**Hand-over after customer visit: twin daybed with trundle**

The customer sells to families who have a spare room that is a study by day and sleeps two guests at night. They want a sofa-like single bed with a second bed stored beneath it. They expect 2,000 a year.

- **Mattresses:** both beds take a standard twin, 965 to 990 mm by 1,905 mm, up to 150 mm thick, corners rounded to 50 mm. The lower one stays on its bed when stored. No opening under either mattress may be wider than 85 mm.
- **Room:** it goes in a niche 2,300 mm long, under a window sill at 1,050 mm. There is 1,200 mm of free floor in front. The lower bed must come right out, so that it can stand elsewhere in the room.
- **People:** a 110 kg adult on the upper bed, a 70 kg sleeper on the lower. The adult will also sit on the edge of either bed, kneel on it, and lean on the back. Children will slam the lower bed home.
- **Use:** indoors, hard floors, 30 to 70 % humidity over the year. Starting pull on the lower bed, with its mattress, no more than 50 N.
- **Looks:** medium walnut tone. Closed, the lower bed's front lies within 5 mm of the face above it.
- **Delivery:** packed flat, put together at home by two adults with hand tools. No more than 85 kg in all, without mattresses.
- **Price:** 449 dollars in the shop, so about 170 dollars leaving our factory.

We are a medium-sized furniture factory: spraying, panel sawing, upholstery, CNC routing, turning, veneer pressing, planing, edge banding and drilling. Outside suppliers do metalwork, plastics, glass, foam, textiles, fittings and packaging.

**Design reasoning**

**What the people do to it**

I size for a 1,250 N sitter, a little above the 110 kg adult, and 790 N spread over the lower bed. A knee puts 800 N on one spot. I add 500 N for leaning on the back and 750 N for a slam that lands on one side only.

**Fitting two beds into one niche**

The lower bed can leave through the end or the long side. Through the end it needs over 1,900 mm of floor; through the long side it needs about 1,050 mm, and there is 1,200 mm. So the long front stays open, with no centre leg.

Box arms 200 mm wide would make 2,305 mm with the mattress alone. I use thin framed ends between 42 mm posts instead, 2,057 mm overall. A back 600 mm above a 150 mm mattress would reach 1,099 mm, past the sill. I take an arch: 840 mm at the shoulders, level with the ends, and 940 mm at the crown.

The heights stack up from the floor. The trundle's walls start at 26 mm and its slats' tops are at 70 mm. A 150 mm mattress reaches 220 mm. The long rails' undersides are at 305 mm.

**Rails that span without a centre leg**

Each rail is beech, 120 x 25 mm, spanning 1,973 mm between posts. With the sitter at mid-span, stress is 1,250 x 1,973 / 4 / (25 x 120² / 6) = 10 MPa, and sag is about 5 mm. At 80 mm deep it would sag 3.4 times as much, which a sitter would notice.

**Joints that come apart**

Flat packing needs joints that open. I glue the two end frames at the factory, as they are the smaller frames, and bolt the long members to them. Each rail end has a 10 mm dowel between two M8 bolts, 50 mm apart. The bolts pass through the post into barrel nuts. The back has M6 bolts 275 mm apart, and that depth stiffens the bed lengthwise.

Beech moves up to about 0.4 % across the grain for each point of moisture. Over 7 points, a bolt 25 mm from the dowel shifts 0.7 mm; an 8 mm bolt has 0.5 mm on each side in the post's 9 mm hole and as much again in the rail's.

**Slats or sheet**

Two 18 mm plywood decks would weigh 2 x 1.905 x 0.99 x 0.018 m³ x 650 = 44 kg. Twenty-six pine slats weigh about 19 kg. Sheet decks would take the bed to about 99 kg, so slats win.

With 75 mm slats over the same length, twelve would leave gaps of 89 mm in the upper deck. Thirteen leave 75 mm above and 70 mm below. They are 20 mm thick: a knee at the middle of the lower deck's 920 mm span gives 800 x 920 / 4 / (75 x 20² / 6) = 37 MPa. Clear pine breaks at about 80.

**A box that rolls free**

Drawer slides would guide the lower bed but tie it to the frame, and it must come right out. Felt pads slide free, but the box and a 12 kg mattress weigh about 38 kg, and at a friction of 0.25 that takes 93 N. Four fixed casters with 25 mm wheels, all pointing front to back, need about 35 N by estimate.

The caster plates are 33 mm wide and the trundle's sides only 15 mm thick, so a beech block inside the side, above each caster, widens the seat. The front and back walls span between the sides. A sitter halfway along the 18 mm back wall gives 1,250 x 1,917 / 4 / (18 x 120² / 6) = 14 MPa.

**Stopping flush**

A front longer than the opening could stop against the posts, but it would stand 22 mm proud of them. Mine is 1,953 mm long and runs between them. Stops behind the front rail would crush a child's fingers hooked over the front's top edge. So the trundle's back strikes two steel angles on the rear posts, a metre further in, and the front ends 3 mm behind the rail's face. A gap of 20 mm under the rail lets fingertips reach the top edge, so there is no handle to buy.

The angles are 4 mm thick and 40 mm tall, and catch the outer 27 mm of the back. A slam in the middle of that gives 750 x 22.5 / (40 x 4² / 6) = 158 MPa; mild steel yields at about 235. It bends the post below the end rail with 750 x 180 / (42³ / 6) = 11 MPa. The posts taper only below 100 mm, so the angles lie flat on them.

Whoever shoves the bed home may push at the front's top edge, 137 mm above the trundle's sides. Two upright battens, 240 mm tall, carry that down to the side bolts. They stand in the mattress's corners, so their inner edges are bevelled 4 mm. The largest mattress, lying centred, then clears them by 1 mm; with square edges it would be pinched by 1.6 mm.

**Materials and making at 2,000 a year**

Solid walnut doesn't suit a 170 dollar cost. Show frames are beech under walnut-tinted lacquer. The back and the trundle's walls are walnut-veneered plywood, and the end panels are 9 mm veneered MDF. Wide panels in board also avoid the several millimetres that solid ones would move over the seasons.

- **Posts:** sawn from planed blanks, then CNC-routed for taper and mortises. The mortises keep the cutter's round ends, and the tenons are sized so that their square corners fit them.
- **End rails and stiles:** routed from planed strip, with the groove full length.
- **Long rails, cleats, blocks and slats:** constant sections, cut to length and drilled in jigs.
- **Trundle walls:** sawn from sheet 2 mm small where they are edged, drilled, then edge-banded. The back is routed to its arc.

Lacquer goes on before gluing, with glue faces masked. The slats stay bare.

**Bought in**

Casters, bolts, barrel nuts, threaded inserts, dowels, screws, staples, webbing, edge banding and floor glides are stock sizes. A metalwork supplier cuts the stops from 40 x 25 x 4 mm steel angle and drills them, and a plastics supplier is to make the rubber cups for the wheels, which aren't in the model yet.

**Putting it together**

At the factory, stiles and end rails go round each panel, then the posts are glued on. Cleats are glued and screwed to the long rails. The trundle's walls get their edging, cleats, blocks and inserts. Slats are stapled to webbing that keeps their pitch.

At home, the rear rail, front rail and back are bolted to the left end, then the right end goes on. The stops are screwed to the rear posts. The upper slats are laid and screwed down. The trundle's sides are bolted to its front and back, then come casters and lower slats. It needs two hex keys, a cross-head screwdriver and a flat one to turn the barrel nuts.

**Check against the brief**

- **Mattresses:** met for 50 mm corners. The upper deck is 1,000 mm wide between rails; the trundle's well is 1,917 x 1,010 mm. A square-cornered mattress would foul the trundle's corner blocks and battens.
- **Stored mattress:** met; 150 mm leaves 85 mm under the rails.
- **Openings:** met, 75 mm at most.
- **Niche and sill:** met; 2,062 mm over the bolt heads, 940 mm high.
- **Free floor:** met; the trundle is clear after 1,065 mm of travel. Its casters don't steer, so it has to be lifted to stand elsewhere in the room.
- **Upper bed, 110 kg:** to be tested. The rails and slats pass by calculation; the bolted ends, the rails' twist under the slats and knots in the pine need a load test. The lower slats take the same knee, so a knot limit must be set for both decks.
- **Lower bed, 70 kg:** met by calculation for the sleeper, about 27 kg on each caster. The adult sitting on a front corner is missed, as there is hardly any margin. Right above a caster he puts about 120 kg on it. On the front's top edge, 93 mm further out, the rear caster on that side lifts, and the front one takes 110 + 38 / 2 = 129 kg. The standing rating is 130 kg, which the supplier must confirm. My own 1,250 N figure exceeds it even right above the caster. On bare wheels the bed, once out, would roll away under someone who sits down on its edge. A foot can't reach wheel locks under sides 26 mm off the floor, so four rubber cups come in the box, 3 mm thick under the wheel and 8 mm high at the rim, which clears the casters' forks. The instructions say to lift the bed into them before anyone sits on it; if that is skipped, it can still roll. All four casters must have a standing rating of at least 150 kg, as 1,250 / 9.81 + 38 / 2 = 146; taller ones would eat into the 20 mm gap under the rail, and whether any this low carry that much is still to be checked. The model that follows has the 130 kg ones and lacks the cups, and both hold up its release.
- **Slam:** to be tested. The 750 N is assumed, and the angles yield at about 1,100; the blow of 38 kg on bare steel must be worked out, and buffers added if it is harder. A child's fingers hooked over the front's top edge go into the 20 mm gap under the rail and meet no stop there.
- **Pull:** to be tested; estimate 35 N.
- **Flush front:** 3 mm as drawn, against 5. Whether the tolerances of posts, walls and stops stay within the other 2 mm must still be added up.
- **Walnut tone:** to be matched on a sample of tinted beech beside the veneer.
- **Humidity:** to be tested.
- **Home assembly:** to be tested; it includes 72 screws. It packs flat: the thickest part is a long rail with its cleat, 70 mm.
- **Mass:** met without packaging, which has 11 kg left under the 85 and is still to be weighed. Beech 21 kg, pine 21, plywood 24, MDF 5 and fittings 3 make about 74 kg. I was aiming at 68.
- **Price:** not costed; that must be done before release. Veneered board, tinted beech, pine slats and the absence of a track or handle serve it.

Weak spots that stay open:

- With no track, a trundle pushed in more than about half a degree askew butts on a rear post or the stop on it; a sloped lead-in ahead of each rear post and its stop must be drawn.
- The back has no stiffener and bows 25 to 30 mm under a 500 N lean, unless a wall 10 mm behind it stops it first. At 500 x 1,973 / 4 / (335 x 22² / 6) = 9 MPa it won't break, but it needs a stiffener, or the buyer's word that the bow will do.
- The trundle's threaded inserts are only 15 mm long; their pull-out has to be calculated.
- Bolt heads show on the posts, and the rear rail's nut holes face the wall; the buyer has yet to be asked about both.

design.py (build123d, millimetres) builds the pieces and their assembly, and ends with product, the parts list, where each made piece names the folder of its shop programs. Its other words: bodies: what moves as one, the first standing still; joins: how the copies of a body hold; joints: a tree, each at 0 in the pose drawn; stops: copies that meet at the end of a range; order: each copy with the way it comes from, and how far; show: about six seconds of the product at work; comes_out: pulls right out; carries: the load of its use; yearly: how many are made in a year; spec: the ratings, loads, sizes and flows of such a product.

FILE: design.py
"""Twin daybed with an arched back and a roll-out trundle."""
from math import degrees

from build123d import *

LENGTH, DEPTH, HEIGHT = 2057, 1067, 940
MATTRESS_L, MATTRESS_W = 1905, 990  # the standard twin mattress
EASE = 1.5  # radius on long edges
EDGING = 2  # walnut edging closes the plywood's show edges, thickness
HARDWOOD = "beech"

# Posts
POST, POST_TOP, POST_R, POST_CHAMFER = 42, 850, 4, 2
FOOT, TAPER_TOP = 32, 100  # the trundle's stops lie flat above the taper
GLIDE_D, GLIDE_T = 25, 3
POST_X, POST_Y = (LENGTH - POST) / 2, (DEPTH - POST) / 2
SPAN, END_SPAN = LENGTH - 2 * POST, DEPTH - 2 * POST

# Long rails and back
RAIL_T, RAIL_H, RAIL_BOTTOM, RAIL_BOLT_PITCH = 25, 120, 305, 50
RAIL_Z = RAIL_BOTTOM + RAIL_H / 2
DECK = 2 * POST_Y - RAIL_T  # clear width between the rails
BACK_T, BACK_BOTTOM, SHOULDER, BACK_BOLT_PITCH = 22, 505, 840, 275
BACK_H, BACK_Z = SHOULDER - BACK_BOTTOM, (SHOULDER + BACK_BOTTOM) / 2
RISE = HEIGHT - SHOULDER
ARCH_R = ((SPAN / 2) ** 2 + RISE ** 2) / (2 * RISE)
ARCH_CENTRE = HEIGHT - ARCH_R - BACK_Z

# End frames
FRAME_W, FRAME_T = 50, 25
FRAME_H, FRAME_Z = SHOULDER - RAIL_BOTTOM, (SHOULDER + RAIL_BOTTOM) / 2
STILE_L = FRAME_H - 2 * FRAME_W
PANEL_T, GROOVE_DEPTH, FIT, END_PLAY = 9, 10, 0.3, 0.5
TENON_L, TENON_SET_IN = 13, 8  # stops short of the bolts in the post
GROOVE_W = PANEL_T + FIT
TENON_W = FRAME_W - GROOVE_DEPTH - TENON_SET_IN
MORTISE_L = TENON_W - 2  # between the centres of its round ends, which locate the tenon's corners
MORTISE_Z = [FRAME_Z + s * (FRAME_H / 2 - TENON_SET_IN - TENON_W / 2) for s in (-1, 1)]
PANEL_L = END_SPAN - 2 * (FRAME_W - GROOVE_DEPTH + END_PLAY)
PANEL_H = STILE_L + 2 * (GROOVE_DEPTH - END_PLAY)

# Decks
CLEAT_W, CLEAT_H, CLEAT_L, CLEAT_SCREWS, CLEAT_SCREW_PITCH = 45, 24, 1880, 6, 340
SLATS, SLAT_W, SLAT_T, SLAT_L = 13, 75, 20, DECK - 4
UPPER_PITCH, LOWER_PITCH = 150, 145
SLAT_SCREW_Y = DECK / 2 - 28  # leaves room for a driver beside the back and the trundle's front
TAPE_W, TAPE_T, TAPE_Y = 20, 1, 300

# Caster blocks are cut from one strip
STRIP_L, STRIP_W, STRIP_H = 100, 28, 30
STRIP_SCREW_PITCH = 60

# Trundle
OUT, TRAVEL = 545, 1065
WELL_L, WELL_W = MATTRESS_L + 12, MATTRESS_W + 20  # room for bedding; mattress corners of R50 clear the blocks
TRUNDLE_Y = (WELL_W - DECK) / 2 - OUT
WALL_T, SIDE_T, WALL_H, SIDE_BOLT_PITCH = 18, 15, 122, 50
WALL_L, SIDE_X = WELL_L + 2 * SIDE_T, (WELL_L + SIDE_T) / 2
FRONT_T, FRONT_H, FRONT_L = 22, 259, SPAN - 20  # leaves 20 for the fingers under the rail
BLOCK_T, BLOCK_W = 18, 30
BLOCK_X, BLOCK_Y = (WELL_L - BLOCK_T) / 2, (WELL_W - BLOCK_W) / 2
BLOCK_BEVEL, BLOCK_SCREW_PITCH = 4, 90
BATTEN_L, BATTEN_SCREWS, BATTEN_SCREW_PITCH = 240, 5, 52  # holds the front upright when it is pushed near its top edge
TRUNDLE_CLEAT_L = WELL_L - 2 * STRIP_W - 4
CASTER_H, WHEEL_D, CASTER_Y = 26, 25, WELL_W / 2 - 82
WHEEL_W, AXLE_D, PLATE_L, PLATE_W, PLATE_T = 28, 6, 52, 33, 2
PLATE_HOLES_ALONG, PLATE_HOLES_ACROSS = 40, 18  # one row in the side, one in the caster block
WALL_Z = CASTER_H + WALL_H / 2

# Stops: steel angles on the rear posts, out of reach of fingers; the trundle's back strikes them
STOP_REACH, STOP_LEG, STOP_T, STOP_H, STOP_Z = 40, 25, 4, 40, 125
STOP_Y = WELL_W + WALL_T - DECK / 2  # the face that is struck
STOP_SCREW_Y, STOP_SCREW_PITCH = -14, 24  # counts from that face

# Hardware
M8 = dict(d=8, pitch=1.25, hole=9, head=16, key=5, nut_d=12, nut_l=16)  # long rails
M6 = dict(d=6, pitch=1, hole=7, head=13, key=4, nut_d=10, nut_l=13)  # back and trundle
HEAD_T, BOLT_L, SIDE_BOLT_L, BOLT_DEPTH, NUT_SET_IN = 2.5, 90, 30, 50, 35
DOWEL_D, DOWEL_L, DOWEL_DEPTH = 10, 40, 21
DOWEL_PLAY, NUT_PLAY = 0.1, 0.2
INSERT_D, INSERT_L, INSERT_HOLE = 10, 15, 8.5
SCREW_D, SCREW_HOLE, SINK, PILOT, PINE_PILOT = 4, 4.5, 8, 2.8, 2.5
CLEAT_SCREW_L, WALL_SCREW_L, SLAT_SCREW_L, STOP_SCREW_L, BLOCK_SCREW_L = 60, 45, 40, 40, 40
CASTER_SCREW_D, CASTER_SCREW_L, CASTER_PILOT = 3, 25, 2
STAPLE_W, STAPLE_L, STAPLE_WIRE = 12, 12, 1
WALL_PILOT_DEPTH, SLAT_PILOT_DEPTH = CLEAT_SCREW_L - CLEAT_W, SLAT_SCREW_L - SLAT_T + 1
STOP_PILOT_DEPTH, SIDE_PILOT_DEPTH = STOP_SCREW_L - STOP_T, BLOCK_SCREW_L - STRIP_W

BOTH = (-1, 1)
UP, DOWN = (0, 0, 1), (0, 0, -1)
ON_FLOOR = (Align.CENTER, Align.CENTER, Align.MIN)
HANGING = (Align.CENTER, Align.CENTER, Align.MAX)


def row(count, pitch, middle=0):
    return [middle + (i - (count - 1) / 2) * pitch for i in range(count)]


CLEAT_SCREW_X = row(CLEAT_SCREWS, CLEAT_SCREW_PITCH)
STOP_SCREW_Z = row(2, STOP_SCREW_PITCH)
NUT_X = row(2, SPAN - 2 * NUT_SET_IN)
# Heights in the trundle count from the middle of its walls
LOWER_CLEAT_Z, CASTER_BLOCK_Z = (CLEAT_H - WALL_H) / 2, (STRIP_H - WALL_H) / 2
BLOCK_SCREW_Z = row(2, BLOCK_SCREW_PITCH)
BATTEN_SCREW_Z = row(BATTEN_SCREWS, BATTEN_SCREW_PITCH, (BATTEN_L - WALL_H) / 2)
SIDE_BOLTS = [(s * BLOCK_Y, z) for s in BOTH for z in row(2, SIDE_BOLT_PITCH)]
SIDE_SCREW_Y = [y for s in BOTH for y in row(2, STRIP_SCREW_PITCH, s * CASTER_Y)]
PLATE_HOLES = [(x, y) for x in row(2, PLATE_HOLES_ACROSS) for y in row(2, PLATE_HOLES_ALONG)]
CASTER_SCREW_Y = [y for s in BOTH for y in row(2, PLATE_HOLES_ALONG, s * CASTER_Y)]
CASTER_BLOCK_PILOTS = [(x, PLATE_HOLES_ACROSS - (SIDE_T + STRIP_W) / 2, -STRIP_H / 2) for x in row(2, PLATE_HOLES_ALONG)]


def slat_pilots(pitch, width):
    """On a cleat of a deck that is so wide."""
    return [(x, (width - CLEAT_W) / 2 - SLAT_SCREW_Y, CLEAT_H / 2) for x in row(SLATS, pitch)]


def wall_pilots(block_z):
    """(x, z) of the screws of a trundle wall's cleat and its two blocks or battens."""
    return [(x, LOWER_CLEAT_Z) for x in CLEAT_SCREW_X] + [(s * BLOCK_X, z) for s in BOTH for z in block_z]


def facing(normal, points):
    """Places on a face that looks along normal."""
    return [Plane(point, z_dir=normal).location for point in points]


def board(length, width, height):
    """A planed board along x, with eased edges."""
    with BuildPart() as blank:
        with BuildSketch(Plane.YZ):
            RectangleRounded(width, height, EASE)
        extrude(amount=length / 2, both=True)
    return blank.part


def holes(normal, points, d, depth=None):
    with Locations(facing(normal, points)):
        Hole(d / 2, depth)


def screw_holes(normal, points):
    with Locations(facing(normal, points)):
        CounterSinkHole(SCREW_HOLE / 2, SINK / 2, counter_sink_angle=90)


def bolted_ends(thickness, pitch, bolt):
    """A dowel between two bolts at each end; the barrel nuts go in from behind."""
    for s in BOTH:
        holes((s, 0, 0), [(s * SPAN / 2, 0, z) for z in row(2, pitch)], bolt["hole"], BOLT_DEPTH)
        holes((s, 0, 0), [(s * SPAN / 2, 0, 0)], DOWEL_D, DOWEL_DEPTH)
    holes((0, 1, 0), [(x, thickness / 2, z) for x in NUT_X for z in row(2, pitch)],
          bolt["nut_d"], (thickness + bolt["nut_l"]) / 2)


def post_joints(end):
    """Height, bolt pitch and bolt of what meets a front (-1) or rear (1) post."""
    return [(RAIL_Z, RAIL_BOLT_PITCH, M8)] + [(BACK_Z, BACK_BOLT_PITCH, M6)] * (end > 0)


def post(side, end):
    with BuildPart() as piece:
        with BuildSketch(Plane.XY.offset(GLIDE_T)):
            RectangleRounded(FOOT, FOOT, POST_R)
        with BuildSketch(Plane.XY.offset(TAPER_TOP)) as shaft:
            RectangleRounded(POST, POST, POST_R)
        loft(ruled=True)
        extrude(shaft.sketch, amount=POST_TOP - TAPER_TOP)
        chamfer(piece.edges().group_by(Axis.Z)[-1], POST_CHAMFER)
        with BuildSketch(Plane.XZ.offset(end * POST / 2)):
            with Locations([(0, z) for z in MORTISE_Z]):
                SlotCenterToCenter(MORTISE_L, GROOVE_W, rotation=90)
        extrude(amount=-end * (TENON_L + END_PLAY), mode=Mode.SUBTRACT)
        inward, x = (-side, 0, 0), -side * POST / 2
        for middle, pitch, bolt in post_joints(end):
            holes(inward, [(x, 0, z) for z in row(2, pitch, middle)], bolt["hole"])
            holes(inward, [(x, 0, middle)], DOWEL_D, DOWEL_DEPTH)
        if end > 0:
            holes(inward, [(x, STOP_Y + STOP_SCREW_Y - POST_Y, STOP_Z + z) for z in STOP_SCREW_Z], PILOT, STOP_PILOT_DEPTH)
    return piece.part


def make_front_left_post():
    return post(-1, -1)


def make_front_right_post():
    return post(1, -1)


def make_rear_left_post():
    return post(-1, 1)


def make_rear_right_post():
    return post(1, 1)


def frame_member(length, tenon_l, set_in):
    """Lies flat, with a tenon at each end and the panel's groove in its +y edge."""
    with BuildPart() as piece:
        add(board(length, FRAME_W, FRAME_T))
        with Locations((0, set_in / 2)):
            Box(length + 2 * tenon_l, FRAME_W - set_in, PANEL_T)
        with Locations((0, (FRAME_W - GROOVE_DEPTH) / 2)):
            Box(length + 2 * tenon_l, GROOVE_DEPTH, GROOVE_W, mode=Mode.SUBTRACT)
    return piece.part


def make_end_rail():
    return frame_member(END_SPAN, TENON_L, TENON_SET_IN)


def make_end_stile():
    return frame_member(STILE_L, GROOVE_DEPTH - END_PLAY, 0)


def make_end_panel():
    with BuildPart() as piece:
        Box(PANEL_L, PANEL_H, PANEL_T)
    return piece.part


def make_back():
    with BuildPart() as piece:
        with BuildSketch(Plane.XZ):
            with Locations((0, EDGING - BACK_H / 2)):
                Rectangle(SPAN, BACK_H + RISE, align=(Align.CENTER, Align.MIN))
            with Locations((0, ARCH_CENTRE)):
                Circle(ARCH_R - EDGING, mode=Mode.INTERSECT)
        extrude(amount=BACK_T / 2, both=True)
        bolted_ends(BACK_T, BACK_BOLT_PITCH, M6)
    return piece.part


def long_rail(end):
    with BuildPart() as piece:
        add(board(SPAN, RAIL_T, RAIL_H))
        bolted_ends(RAIL_T, RAIL_BOLT_PITCH, M8)
        holes((0, -end, 0), [(x, -end * RAIL_T / 2, (CLEAT_H - RAIL_H) / 2) for x in CLEAT_SCREW_X],
              PILOT, WALL_PILOT_DEPTH)
    return piece.part


def make_front_rail():
    return long_rail(-1)


def make_rear_rail():
    return long_rail(1)


def cleat(length, pitch, width, pilot=PILOT):
    with BuildPart() as piece:
        add(board(length, CLEAT_W, CLEAT_H))
        screw_holes((0, 1, 0), [(x, CLEAT_W / 2, 0) for x in CLEAT_SCREW_X])
        holes(UP, slat_pilots(pitch, width), pilot, SLAT_PILOT_DEPTH)
    return piece.part


def make_upper_cleat():
    return cleat(CLEAT_L, UPPER_PITCH, DECK)


def make_trundle_cleat():
    return cleat(TRUNDLE_CLEAT_L, LOWER_PITCH, WELL_W, PINE_PILOT)


def make_caster_block():
    """Widens the side's lower edge for the caster's plate"""
    with BuildPart() as piece:
        add(board(STRIP_L, STRIP_W, STRIP_H))
        screw_holes((0, 1, 0), [(x, STRIP_W / 2, 0) for x in row(2, STRIP_SCREW_PITCH)])
        holes(DOWN, CASTER_BLOCK_PILOTS, CASTER_PILOT, CASTER_SCREW_L)
    return piece.part


def make_slat():
    with BuildPart() as piece:
        add(board(SLAT_L, SLAT_W, SLAT_T))
        screw_holes(UP, [(s * SLAT_SCREW_Y, 0, SLAT_T / 2) for s in BOTH])
    return piece.part


def long_wall(length, thickness, height, block_z):
    """Cut smaller by the edging on its top and ends."""
    with BuildPart() as piece:
        with Locations((0, 0, -WALL_H / 2)):
            Box(length - 2 * EDGING, thickness, height - EDGING, align=ON_FLOOR)
        holes((0, 1, 0), [(x, thickness / 2, z) for x, z in wall_pilots(block_z)], PILOT, WALL_PILOT_DEPTH)
    return piece.part


def make_trundle_front():
    return long_wall(FRONT_L, FRONT_T, FRONT_H, BATTEN_SCREW_Z)


def make_trundle_back():
    return long_wall(WALL_L, WALL_T, WALL_H, BLOCK_SCREW_Z)


def make_trundle_side():
    with BuildPart() as piece:
        with Locations((0, 0, -WALL_H / 2)):
            Box(WELL_W, SIDE_T, WALL_H - EDGING, align=ON_FLOOR)
        holes((0, 1, 0), [(x, SIDE_T / 2, z) for x, z in SIDE_BOLTS], M6["hole"])
        holes((0, 1, 0), [(x, SIDE_T / 2, CASTER_BLOCK_Z) for x in SIDE_SCREW_Y], PILOT, SIDE_PILOT_DEPTH)
        holes(DOWN, [(x, 0, -WALL_H / 2) for x in CASTER_SCREW_Y], CASTER_PILOT, CASTER_SCREW_L)
    return piece.part


def upright(length, screw_z):
    """Bevelled toward the mattress; it takes its inserts from either side, so it has no hand."""
    with BuildPart() as piece:
        with BuildSketch(Plane.XY.offset(-WALL_H / 2)) as section:
            Rectangle(BLOCK_T, BLOCK_W)
            chamfer(section.vertices().group_by(Axis.Y)[-1], BLOCK_BEVEL)
        extrude(amount=length)
        screw_holes((0, 1, 0), [(0, BLOCK_W / 2, z) for z in screw_z])
        holes((1, 0, 0), [(BLOCK_T / 2, 0, z) for z in row(2, SIDE_BOLT_PITCH)], INSERT_HOLE)
    return piece.part


def make_corner_block():
    return upright(WALL_H, BLOCK_SCREW_Z)


def make_front_batten():
    return upright(BATTEN_L, BATTEN_SCREW_Z)


# Bought parts
def make_trundle_stop():
    """An angle about the corner of its struck face and the post; turned over, it fits the other post."""
    with BuildPart() as piece:
        Box(STOP_REACH, STOP_T, STOP_H, align=(Align.MAX, Align.MIN, Align.CENTER))
        with Locations((0, STOP_T, 0)):
            Box(STOP_T, STOP_LEG, STOP_H, align=(Align.MAX, Align.MAX, Align.CENTER))
        screw_holes((-1, 0, 0), [(-STOP_T, STOP_SCREW_Y, z) for z in STOP_SCREW_Z])
    return piece.part


def make_bolt(size, length):
    with BuildPart() as piece:
        Cylinder(size["head"] / 2, HEAD_T, align=ON_FLOOR)
        fillet(piece.edges().sort_by(Axis.Z)[-1], HEAD_T / 2)
        Cylinder(size["d"] / 2, length, align=HANGING)
        with BuildSketch(Plane.XY.offset(HEAD_T)):
            RegularPolygon(size["key"] / 2, 6, major_radius=False)
        extrude(amount=-size["key"], mode=Mode.SUBTRACT)
    return piece.part


def make_barrel_nut(size):
    with BuildPart() as piece:
        Cylinder((size["nut_d"] - NUT_PLAY) / 2, size["nut_l"], rotation=(90, 0, 0))
        Cylinder(size["d"] / 2, size["nut_d"], rotation=(0, 90, 0), mode=Mode.SUBTRACT)
        with Locations((0, size["nut_l"] / 2, 0)):
            Box(size["nut_d"], 3, 1.5, mode=Mode.SUBTRACT)  # screwdriver slot
    return piece.part


def make_insert():
    with BuildPart() as piece:
        Cylinder(INSERT_D / 2, INSERT_L, align=HANGING)
        Hole(M6["d"] / 2)
    return piece.part


def make_dowel():
    with BuildPart() as piece:
        Cylinder((DOWEL_D - DOWEL_PLAY) / 2, DOWEL_L, rotation=(0, 90, 0))
        chamfer(piece.edges().filter_by(GeomType.CIRCLE), 1)
    return piece.part


def make_screw(d, length):
    with BuildPart() as piece:
        with BuildSketch(Plane.XZ):
            Polygon((0, 0), (0, -length), (0.15, -length), (d / 2, 1.2 * d - length), (d / 2, -d / 2), (d, 0), align=None)
        revolve(axis=Axis.Z)
        for angle in (0, 90):  # cross recess
            Box(d, d / 5, d / 3, rotation=(0, 0, angle), align=HANGING, mode=Mode.SUBTRACT)
    return piece.part


def make_staple():
    with BuildPart() as piece:
        Box(STAPLE_W, STAPLE_WIRE, STAPLE_WIRE, align=HANGING)
        with GridLocations(STAPLE_W - STAPLE_WIRE, 0, 2, 1):
            Box(STAPLE_WIRE, STAPLE_WIRE, STAPLE_L, align=ON_FLOOR)
    return piece.part


def make_tape(pitch):
    with BuildPart() as piece:
        Box((SLATS - 1) * pitch + SLAT_W, TAPE_W, TAPE_T, align=HANGING)
        with GridLocations(pitch, 0, SLATS, 1), GridLocations(STAPLE_W - STAPLE_WIRE, 0, 2, 1):
            Box(STAPLE_WIRE, STAPLE_WIRE, TAPE_T, align=HANGING, mode=Mode.SUBTRACT)  # pierced by the staples
    return piece.part


def make_edging(length, width):
    """As the edge bander leaves it: trimmed flush and eased."""
    with BuildPart() as piece:
        Box(length, width, EDGING, align=ON_FLOOR)
        fillet(piece.edges().filter_by(Axis.X).group_by(Axis.Z)[-1], EASE)
    return piece.part


def make_arch_edging():
    with BuildPart() as piece:
        with BuildSketch(Plane.XZ), Locations((0, ARCH_CENTRE)):
            Circle(ARCH_R)
            Circle(ARCH_R - EDGING, mode=Mode.SUBTRACT)
            Rectangle(SPAN, 2 * ARCH_R, align=(Align.CENTER, Align.MIN), mode=Mode.INTERSECT)
        extrude(amount=BACK_T / 2, both=True)
        fillet(piece.edges().filter_by(GeomType.CIRCLE).group_by(SortBy.RADIUS)[-1], EASE)
    return piece.part


def make_glide():
    with BuildPart() as piece:
        Cone(GLIDE_D / 2 - 2, GLIDE_D / 2, GLIDE_T, align=HANGING)
    return piece.part


def make_caster_fork():
    """About its axle."""
    top = CASTER_H - WHEEL_D / 2
    with BuildPart() as piece:
        with BuildSketch(Plane.YZ):
            Polygon((-6, -6), (6, -6), (PLATE_HOLES_ALONG / 2, top), (-PLATE_HOLES_ALONG / 2, top), align=None)
        extrude(amount=PLATE_W / 2, both=True)
        Box(PLATE_W - 2 * PLATE_T, PLATE_L, 2 * top, mode=Mode.SUBTRACT)
        with Locations((0, 0, top)):
            Box(PLATE_W, PLATE_L, PLATE_T, align=HANGING)
        Box(PLATE_W - 2 * PLATE_T, WHEEL_D - 10, 2 * top, mode=Mode.SUBTRACT)  # window for the wheel
        with Locations(facing(DOWN, [(x, y, top - PLATE_T) for x, y in PLATE_HOLES])):
            CounterSinkHole(CASTER_SCREW_D / 2 + 0.2, CASTER_SCREW_D, counter_sink_angle=90)
        Cylinder(AXLE_D / 2, PLATE_W + 1, rotation=(0, 90, 0))
    return piece.part


def make_caster_wheel():
    with BuildPart() as piece:
        Cylinder(WHEEL_D / 2, WHEEL_W, rotation=(0, 90, 0))
        fillet(piece.edges().filter_by(GeomType.CIRCLE), 2)
        Cylinder(AXLE_D / 2 + 0.1, WHEEL_W, rotation=(0, 90, 0), mode=Mode.SUBTRACT)
    return piece.part


def top_edge(height):
    return Pos(0, 0, height - EDGING - WALL_H / 2)


def end_edges(length, height):
    return [Pos(s * (length / 2 - EDGING), 0, (height - EDGING - WALL_H) / 2) * Rot(0, s * 90, 0) for s in BOTH]


AXLES = [(s * (SIDE_X - PLATE_HOLES_ACROSS / 2), TRUNDLE_Y + e * CASTER_Y, WHEEL_D / 2) for s in BOTH for e in BOTH]

if __name__ == "__main__":
    end_rail, stile, panel, slat = make_end_rail(), make_end_stile(), make_end_panel(), make_slat()
    stop, side, upper_cleat, trundle_cleat = make_trundle_stop(), make_trundle_side(), make_upper_cleat(), make_trundle_cleat()
    batten, block, caster_block = make_front_batten(), make_corner_block(), make_caster_block()
    front_end, rear_end = make_edging(FRONT_H - EDGING, FRONT_T), make_edging(WALL_H - EDGING, WALL_T)
    side_edging = make_edging(WELL_W, SIDE_T)
    rail_bolt, back_bolt, side_bolt = make_bolt(M8, BOLT_L), make_bolt(M6, BOLT_L), make_bolt(M6, SIDE_BOLT_L)
    rail_nut, back_nut, insert, dowel = make_barrel_nut(M8), make_barrel_nut(M6), make_insert(), make_dowel()
    cleat_screw, wall_screw, slat_screw, stop_screw, block_screw = (
        make_screw(SCREW_D, length) for length in (CLEAT_SCREW_L, WALL_SCREW_L, SLAT_SCREW_L, STOP_SCREW_L, BLOCK_SCREW_L))
    caster_screw, staple, glide = make_screw(CASTER_SCREW_D, CASTER_SCREW_L), make_staple(), make_glide()
    upper_tape, lower_tape = make_tape(UPPER_PITCH), make_tape(LOWER_PITCH)
    fork, wheel = make_caster_fork(), make_caster_wheel()

    ends = [Plane((s * POST_X, 0, FRAME_Z), x_dir=(0, 1, 0), z_dir=(1, 0, 0)).location for s in BOTH]

    rail_bolts = [(e * POST_Y, z) for e in BOTH for z in row(2, RAIL_BOLT_PITCH, RAIL_Z)]
    back_bolts = [(POST_Y, z) for z in row(2, BACK_BOLT_PITCH, BACK_Z)]
    trundle = Pos(0, TRUNDLE_Y, WALL_Z)
    walls, sides = ([trundle * Rot(0, 0, a) for a in pair] for pair in ((0, 180), (-90, 90)))  # front, back; left, right
    front, back = (wall * Pos(0, -(WELL_W + t) / 2, 0) for wall, t in zip(walls, (FRONT_T, WALL_T)))
    cleats = [Rot(0, 0, a) * Pos(0, (CLEAT_W - DECK) / 2, RAIL_BOTTOM + CLEAT_H / 2) for a in (0, 180)] + [
        wall * Pos(0, (CLEAT_W - WELL_W) / 2, LOWER_CLEAT_Z) for wall in walls]
    upper, lower = Pos(0, 0, RAIL_BOTTOM + CLEAT_H), Pos(0, TRUNDLE_Y, CASTER_H + CLEAT_H)
    slats = [deck * Pos(x, 0, 0) for deck, pitch in ((upper, UPPER_PITCH), (lower, LOWER_PITCH)) for x in row(SLATS, pitch)]

    assembly = Compound(children=[
        Pos(-POST_X, -POST_Y, 0) * make_front_left_post(),  # Front left post-1
        Pos(POST_X, -POST_Y, 0) * make_front_right_post(),  # Front right post-1
        Pos(-POST_X, POST_Y, 0) * make_rear_left_post(),  # Rear left post-1
        Pos(POST_X, POST_Y, 0) * make_rear_right_post(),  # Rear right post-1
        *[Pos(s * POST_X, e * POST_Y, GLIDE_T) * glide for s in BOTH for e in BOTH],  # Glide
        *[end * Rot(0, 0, a) * Pos(0, (FRAME_W - FRAME_H) / 2) * end_rail for end in ends for a in (0, 180)],  # End rail
        *[end * Rot(0, 0, a) * Pos(0, (FRAME_W - END_SPAN) / 2) * stile for end in ends for a in (-90, 90)],  # End stile
        *[end * panel for end in ends],  # End panel
        Pos(0, POST_Y, BACK_Z) * make_back(),  # Back-1
        Pos(0, POST_Y, BACK_Z) * make_arch_edging(),  # Arch edging-1
        Pos(0, POST_Y, BACK_BOTTOM + EDGING) * Rot(180, 0, 0) * make_edging(SPAN, BACK_T),  # Back edging-1
        Pos(0, -POST_Y, RAIL_Z) * make_front_rail(),  # Front rail-1
        Pos(0, POST_Y, RAIL_Z) * make_rear_rail(),  # Rear rail-1
        *[place * upper_cleat for place in cleats[:2]],  # Upper cleat
        *[Pos(s * SPAN / 2, STOP_Y, STOP_Z) * Rot(0, (1 - s) * 90, 0) * stop for s in BOTH],  # Trundle stop
        *[Pos(s * SPAN / 2, e * POST_Y, z) * dowel for e, z in ((-1, RAIL_Z), (1, RAIL_Z), (1, BACK_Z)) for s in BOTH],  # Dowel
        *[Pos(x, y, z) * rail_nut for y, z in rail_bolts for x in NUT_X],  # Rail nut
        *[Pos(x, y, z) * back_nut for y, z in back_bolts for x in NUT_X],  # Back nut
        *[Pos(s * LENGTH / 2, y, z) * Rot(0, s * 90, 0) * rail_bolt for s in BOTH for y, z in rail_bolts],  # Rail bolt
        *[Pos(s * LENGTH / 2, y, z) * Rot(0, s * 90, 0) * back_bolt for s in BOTH for y, z in back_bolts],  # Back bolt
        *[place * Pos(x, CLEAT_W / 2, 0) * Rot(-90, 0, 0) * cleat_screw for place in cleats for x in CLEAT_SCREW_X],  # Cleat screw
        *[Pos(s * (SPAN / 2 - STOP_T), STOP_Y + STOP_SCREW_Y, STOP_Z + z) * Rot(0, -s * 90, 0) * stop_screw
          for s in BOTH for z in STOP_SCREW_Z],  # Stop screw
        front * make_trundle_front(),  # Trundle front-1
        front * top_edge(FRONT_H) * make_edging(FRONT_L, FRONT_T),  # Front edging-1
        *[front * edge * front_end for edge in end_edges(FRONT_L, FRONT_H)],  # Front end edging
        back * make_trundle_back(),  # Trundle back-1
        back * top_edge(WALL_H) * make_edging(WALL_L, WALL_T),  # Rear edging-1
        *[back * edge * rear_end for edge in end_edges(WALL_L, WALL_H)],  # Rear end edging
        *[wall * Pos(0, -SIDE_X, 0) * side for wall in sides],  # Trundle side
        *[wall * Pos(0, -SIDE_X, 0) * top_edge(WALL_H) * side_edging for wall in sides],  # Side edging
        *[place * trundle_cleat for place in cleats[2:]],  # Trundle cleat
        *[walls[0] * Pos(s * BLOCK_X, -BLOCK_Y, 0) * batten for s in BOTH],  # Front batten
        *[walls[1] * Pos(s * BLOCK_X, -BLOCK_Y, 0) * block for s in BOTH],  # Corner block
        *[wall * Pos(s * WELL_L / 2, -BLOCK_Y, z) * Rot(0, s * 90, 0) * insert
          for wall in walls for s in BOTH for z in row(2, SIDE_BOLT_PITCH)],  # Insert
        *[wall * Pos(s * BLOCK_X, BLOCK_W - WELL_W / 2, z) * Rot(-90, 0, 0) * wall_screw
          for wall, heights in zip(walls, (BATTEN_SCREW_Z, BLOCK_SCREW_Z)) for s in BOTH for z in heights],  # Wall screw
        *[wall * Pos(x, -WALL_L / 2, z) * Rot(90, 0, 0) * side_bolt for wall in sides for x, z in SIDE_BOLTS],  # Side bolt
        *[wall * Pos(s * CASTER_Y, (STRIP_W - WELL_L) / 2, CASTER_BLOCK_Z) * caster_block for wall in sides for s in BOTH],  # Caster block
        *[wall * Pos(x, STRIP_W - WELL_L / 2, CASTER_BLOCK_Z) * Rot(-90, 0, 0) * block_screw
          for wall in sides for x in SIDE_SCREW_Y],  # Block screw
        *[Pos(axle) * fork for axle in AXLES],  # Caster fork
        *[Pos(axle) * wheel for axle in AXLES],  # Caster wheel
        *[Pos(x + dx, y + dy, CASTER_H - PLATE_T) * Rot(180, 0, 0) * caster_screw
          for x, y, _ in AXLES for dx, dy in PLATE_HOLES],  # Caster screw
        *[place * Pos(0, 0, SLAT_T / 2) * Rot(0, 0, 90) * slat for place in slats],  # Slat
        *[place * Pos(0, e * SLAT_SCREW_Y, SLAT_T) * slat_screw for place in slats for e in BOTH],  # Slat screw
        *[upper * Pos(0, e * TAPE_Y, 0) * upper_tape for e in BOTH],  # Upper tape
        *[lower * Pos(0, e * TAPE_Y, 0) * lower_tape for e in BOTH],  # Lower tape
        *[place * Pos(0, e * TAPE_Y, -TAPE_T) * staple for place in slats for e in BOTH],  # Staple
    ])


def names(piece, count, lot=0):
    """The names of one lot of count copies."""
    return [f"{piece}-{lot * count + i + 1}" for i in range(count)]


def put(copies, way, travel=100):
    return {"put": copies, "from": list(way), "travel": travel}


def made(name, material, finish="walnut"):
    return {name: {"folder": name.lower().replace(" ", "_"), "material": material, "finish": finish}}


def thread(size, male, start, end):
    return {"male": male, "d": size["d"], "pitch": size["pitch"], "from": start, "to": end}


def bought_bolt(size, length):
    return {"bought": f"furniture connector bolt M{size['d']}x{length}, flat head, hex socket, locking patch", "material": "steel",
            "finish": "blackened steel", "threads": [thread(size, True, [0, 0, 0], [0, 0, -length])]}


def bought_nut(size):
    r = size["nut_d"] / 2
    return {"bought": f"barrel nut M{size['d']}, {size['nut_d']} x {size['nut_l']}", "material": "steel",
            "finish": "zinc steel", "threads": [thread(size, False, [-r, 0, 0], [r, 0, 0])]}


def bought_edging(width):
    return {"bought": f"lacquered walnut edge banding {width} x {EDGING}, off the roll", "material": "walnut", "finish": "walnut"}


def end_frame(lot, hand):
    rails, stiles = names("End rail", 2, lot), names("End stile", 2, lot)
    return {"group": f"{hand} end", "steps": [
        {"put": names("End panel", 1, lot)}, put(stiles[:1], (0, -1, 0)), put(stiles[1:], (0, 1, 0)),
        put(rails[:1], DOWN), put(rails[1:], UP),
        put([f"Front {hand} post-1"], (0, -1, 0)), put([f"Rear {hand} post-1"], (0, 1, 0)),
        put(names("Glide", 2, lot), DOWN)]}


def dowels_and_nuts(lot, nuts):
    left, right = names("Dowel", 2, lot)
    return [put([left], (-1, 0, 0)), put([right], (1, 0, 0)), put(nuts, (0, 1, 0))]


def rail_group(lot, end, inward):
    return {"group": f"{end} rail", "steps": [
        {"put": [f"{end} rail-1"]}, put(names("Upper cleat", 1, lot), inward), put(names("Cleat screw", CLEAT_SCREWS, lot), inward),
        *dowels_and_nuts(lot, names("Rail nut", 4, lot))]}


def hang(lot, group, bolts):
    """A rail or the back is bolted to the left end before the next is taken up."""
    return [put([group], (1, 0, 0)), put(names(bolts, 2, lot), (-1, 0, 0))]


def wall_group(lot, wall, edge, uprights, screws, way):
    inward, ends, inserts = (0, way, 0), names(f"{edge} end edging", 2), names("Insert", 4, lot)
    return {"group": wall, "steps": [
        {"put": [f"Trundle {wall}-1"]}, put(ends[:1], (-way, 0, 0)), put(ends[1:], (way, 0, 0)), put([f"{edge} edging-1"], UP),
        put(names("Trundle cleat", 1, lot), inward), put(names("Cleat screw", CLEAT_SCREWS, lot + 2), inward),
        put(names(uprights, 2), inward), put(screws, inward), put(inserts[:2], (-way, 0, 0)), put(inserts[2:], (way, 0, 0))]}


def side_group(lot, hand, inward):
    return {"group": f"{hand} side", "steps": [
        {"put": names("Trundle side", 1, lot)}, put(names("Side edging", 1, lot), UP),
        put(names("Caster block", 2, lot), inward), put(names("Block screw", 4, lot), inward)]}


def deck_group(lot, level):
    return {"group": f"{level} deck", "steps": [
        {"put": names("Slat", SLATS, lot)}, put(names(f"{level} tape", 2), DOWN), put(names("Staple", 2 * SLATS, lot), DOWN)]}


def end_joins(lot, hand):
    posts, rails, stiles = [f"Front {hand} post-1", f"Rear {hand} post-1"], names("End rail", 2, lot), names("End stile", 2, lot)
    return [*[(rail, other) for rail in rails for other in posts + stiles], *zip(stiles, posts),
            *[(f"End panel-{lot + 1}", member) for member in rails + stiles],  # the panel braces the frame
            *zip(names("Glide", 2, lot), posts)]  # self-adhesive


def roll(out, seconds):
    """The trundle goes to a place, and its wheels turn with it."""
    return {"move": {"pull": out, **{f"wheel {i}": round(degrees(2 * out / WHEEL_D)) for i in range(1, 5)}}, "seconds": seconds}


WALL_SCREWS = names("Wall screw", 2 * len(BATTEN_SCREW_Z + BLOCK_SCREW_Z))
ON_FRONT = ["Front edging-1", *names("Front end edging", 2), "Trundle cleat-1", *names("Front batten", 2)]
ON_BACK = ["Rear edging-1", *names("Rear end edging", 2), "Trundle cleat-2", *names("Corner block", 2)]
GLUED = [
    *end_joins(0, "left"), *end_joins(1, "right"),
    ("Upper cleat-1", "Front rail-1"), ("Upper cleat-2", "Rear rail-1"),
    *[(dowel, rail) for lot, rail in enumerate(["Front rail-1", "Rear rail-1", "Back-1"]) for dowel in names("Dowel", 2, lot)],
    ("Arch edging-1", "Back-1"), ("Back edging-1", "Back-1"),
    *[(strip, "Trundle front-1") for strip in ON_FRONT], *[(strip, "Trundle back-1") for strip in ON_BACK],
    *[(strip, f"Trundle side-{lot + 1}") for lot in (0, 1) for strip in names("Side edging", 1, lot) + names("Caster block", 2, lot)]]
STRIKE_X = (SPAN / 2 - STOP_REACH + WALL_L / 2) / 2  # where the trundle's back meets the stops
CASTER = f"low fixed plate caster, four holes, {WHEEL_D} x {WHEEL_W} mm nylon wheel, 65 kg rolling, 130 kg standing"

product = {
    "name": "Twin daybed with trundle",
    "yearly": 2000,
    "pieces": {
        **made("Front left post", HARDWOOD), **made("Front right post", HARDWOOD),
        **made("Rear left post", HARDWOOD), **made("Rear right post", HARDWOOD),
        **made("End rail", HARDWOOD), **made("End stile", HARDWOOD),
        **made("Front rail", HARDWOOD), **made("Rear rail", HARDWOOD),
        **made("Upper cleat", HARDWOOD), **made("Trundle cleat", "pine"), **made("Corner block", HARDWOOD),
        **made("Front batten", HARDWOOD), **made("Caster block", HARDWOOD), **made("Slat", "pine", "pine"),
        # The boards are cut from sheets that come veneered with walnut on both faces, drawn as one with the core
        **made("End panel", "MDF"), **made("Back", "plywood"), **made("Trundle front", "plywood"),
        **made("Trundle back", "plywood"), **made("Trundle side", "plywood"),
        "Arch edging": bought_edging(BACK_T), "Back edging": bought_edging(BACK_T),
        "Front edging": bought_edging(FRONT_T), "Front end edging": bought_edging(FRONT_T),
        "Rear edging": bought_edging(WALL_T), "Rear end edging": bought_edging(WALL_T), "Side edging": bought_edging(SIDE_T),
        "Rail bolt": bought_bolt(M8, BOLT_L), "Back bolt": bought_bolt(M6, BOLT_L), "Side bolt": bought_bolt(M6, SIDE_BOLT_L),
        "Rail nut": bought_nut(M8), "Back nut": bought_nut(M6),
        "Insert": {"bought": f"screw-in insert for wood M6x{INSERT_L}", "material": "steel", "finish": "zinc steel", "threads": [
            thread(M6, False, [0, 0, 0], [0, 0, -INSERT_L]), thread(dict(d=INSERT_D, pitch=-2.5), True, [0, 0, 0], [0, 0, -INSERT_L])]},
        "Dowel": {"bought": f"fluted wood dowel {DOWEL_D} x {DOWEL_L}", "material": "beech", "finish": "beech"},
        "Cleat screw": {"bought": f"WOOD {SCREW_D}x{CLEAT_SCREW_L}"},
        "Wall screw": {"bought": f"WOOD {SCREW_D}x{WALL_SCREW_L}"},
        "Block screw": {"bought": f"WOOD {SCREW_D}x{BLOCK_SCREW_L}"},
        "Stop screw": {"bought": f"WOOD {SCREW_D}x{STOP_SCREW_L}"},
        "Slat screw": {"bought": f"WOOD {SCREW_D}x{SLAT_SCREW_L}"},
        "Caster screw": {"bought": f"WOOD {CASTER_SCREW_D}x{CASTER_SCREW_L}"},
        "Staple": {"bought": f"staple {STAPLE_W} x {STAPLE_L}", "material": "steel", "finish": "zinc steel"},
        **{f"{level} tape": {"bought": f"woven webbing {TAPE_W} x {TAPE_T}, off the roll", "material": "fabric", "finish": "#e4d8c0 fabric"}
           for level in ("Upper", "Lower")},
        "Glide": {"bought": f"FOOT {GLIDE_D}x{GLIDE_T}"},
        "Trundle stop": {"bought": f"steel angle {STOP_REACH} x {STOP_LEG} x {STOP_T}, {STOP_H} long, two countersunk holes",
                         "material": "steel", "finish": "zinc steel"},
        "Caster fork": {"bought": CASTER, "material": "steel", "finish": "zinc steel"},
        "Caster wheel": {"bought": CASTER, "material": "PA6", "finish": "#e6e2d4 plastic"}},
    "bodies": {
        "frame": ["Front rail-1"],
        "trundle": ["Trundle front-1", *ON_FRONT, "Trundle back-1", *ON_BACK, *names("Trundle side", 2), *names("Side edging", 2),
                    *names("Insert", 8), *names("Side bolt", 8), *WALL_SCREWS, *names("Cleat screw", 2 * CLEAT_SCREWS, 1),
                    *names("Caster block", 4), *names("Block screw", 8), *names("Caster fork", 4), *names("Caster screw", 16),
                    *names("Slat", SLATS, 1), *names("Lower tape", 2),
                    *names("Slat screw", 2 * SLATS, 1), *names("Staple", 2 * SLATS, 1)],
        **{f"wheel {i}": [f"Caster wheel-{i}"] for i in range(1, 5)}},
    "joins": [[a, b, "glue"] for a, b in GLUED],
    "joints": [
        # The trundle has no track: it rolls on the floor between the posts, and on beyond this range; a slide
        {"name": "pull", "type": "slide", "on": "frame", "moves": "trundle", "at": [0, TRUNDLE_Y, WALL_Z], "axis": [0, -1, 0],
         "range": [-OUT, TRAVEL - OUT], "comes_out": True},
        *[{"name": f"wheel {i}", "type": "hinge", "on": "trundle", "moves": f"wheel {i}", "at": list(axle), "axis": [1, 0, 0]}
          for i, axle in enumerate(AXLES, 1)]],
    "stops": [{"joint": "pull", "at": -OUT, "between": ["Trundle back-1", stop]} for stop in names("Trundle stop", 2)],
    "order": [
        end_frame(0, "left"), end_frame(1, "right"),
        rail_group(0, "Front", (0, 1, 0)),
        rail_group(1, "Rear", (0, -1, 0)),
        {"group": "arch", "steps": [{"put": ["Back-1"]}, put(["Arch edging-1"], UP), put(["Back edging-1"], DOWN),
                                    *dowels_and_nuts(2, names("Back nut", 4))]},
        {"put": ["@left end"]}, *hang(1, "@Rear rail", "Rail bolt"), *hang(0, "@Front rail", "Rail bolt"), *hang(0, "@arch", "Back bolt"),
        put(["@right end"], (1, 0, 0)), put(names("Rail bolt", 4, 1) + names("Back bolt", 2, 1), (1, 0, 0)),
        *[put(names(piece, count, lot), (-s, 0, 0)) for lot, s in enumerate(BOTH)
          for piece, count in (("Trundle stop", 1), ("Stop screw", 2))],
        deck_group(0, "Upper"), put(["@Upper deck"], UP, 700), put(names("Slat screw", 2 * SLATS), UP),
        wall_group(0, "front", "Front", "Front batten", WALL_SCREWS[:2 * BATTEN_SCREWS], 1),
        wall_group(1, "back", "Rear", "Corner block", WALL_SCREWS[2 * BATTEN_SCREWS:], -1),
        side_group(0, "left", (1, 0, 0)), side_group(1, "right", (-1, 0, 0)), deck_group(1, "Lower"),
        {"group": "trundle", "steps": [
            {"put": ["@front"]}, put(["@left side"], (-1, 0, 0)), put(["@back"], (0, 1, 0)), put(["@right side"], (1, 0, 0)),
            *[put(names("Side bolt", 4, lot), (s, 0, 0)) for lot, s in enumerate(BOTH)],
            *[put([f"Caster fork-{i}", f"Caster wheel-{i}"], DOWN) for i in range(1, 5)], put(names("Caster screw", 16), DOWN),
            put(["@Lower deck"], UP, 300), put(names("Slat screw", 2 * SLATS, 1), UP)]},
        put(["@trundle"], (0, -1, 0), TRAVEL - OUT)],
    "show": [roll(-OUT, 1.8), roll(TRAVEL - OUT, 2.8), roll(0, 1.4)],
    "carries": [{"on": names("Slat", SLATS), "newtons": 1250}, {"on": names("Slat", SLATS, 1), "newtons": 790}],
    "spec": {"size": [LENGTH, None, HEIGHT], "grams": 68000,
             "loads": [
                 {"on": "Front rail-1", "newtons": 1250, "way": [0, 0, -1], "at": [0, -POST_Y, RAIL_BOTTOM + RAIL_H]},  # a sitter
                 {"on": "Trundle side-1", "newtons": 1250, "way": [0, 0, -1],
                  "at": [-SIDE_X, TRUNDLE_Y - CASTER_Y, CASTER_H + WALL_H - EDGING]},  # a sitter over one caster
                 {"on": "Slat-7", "newtons": 800, "way": [0, 0, -1], "at": [0, 0, RAIL_BOTTOM + CLEAT_H + SLAT_T]},  # an adult on one knee
                 {"on": "Slat-20", "newtons": 800, "way": [0, 0, -1], "at": [0, TRUNDLE_Y, CASTER_H + CLEAT_H + SLAT_T]},  # or one foot
                 {"on": "Back-1", "newtons": 500, "way": [0, 1, 0], "at": [0, POST_Y - BACK_T / 2, BACK_Z]},  # leaning
                 # The trundle is slammed
                 {"on": "Trundle stop-1", "newtons": 750, "way": [0, 1, 0], "at": [-STRIKE_X, STOP_Y, STOP_Z]},
                 {"on": "Trundle back-1", "newtons": 750, "way": [0, -1, 0], "at": [-STRIKE_X, STOP_Y - OUT, STOP_Z]}]},
}
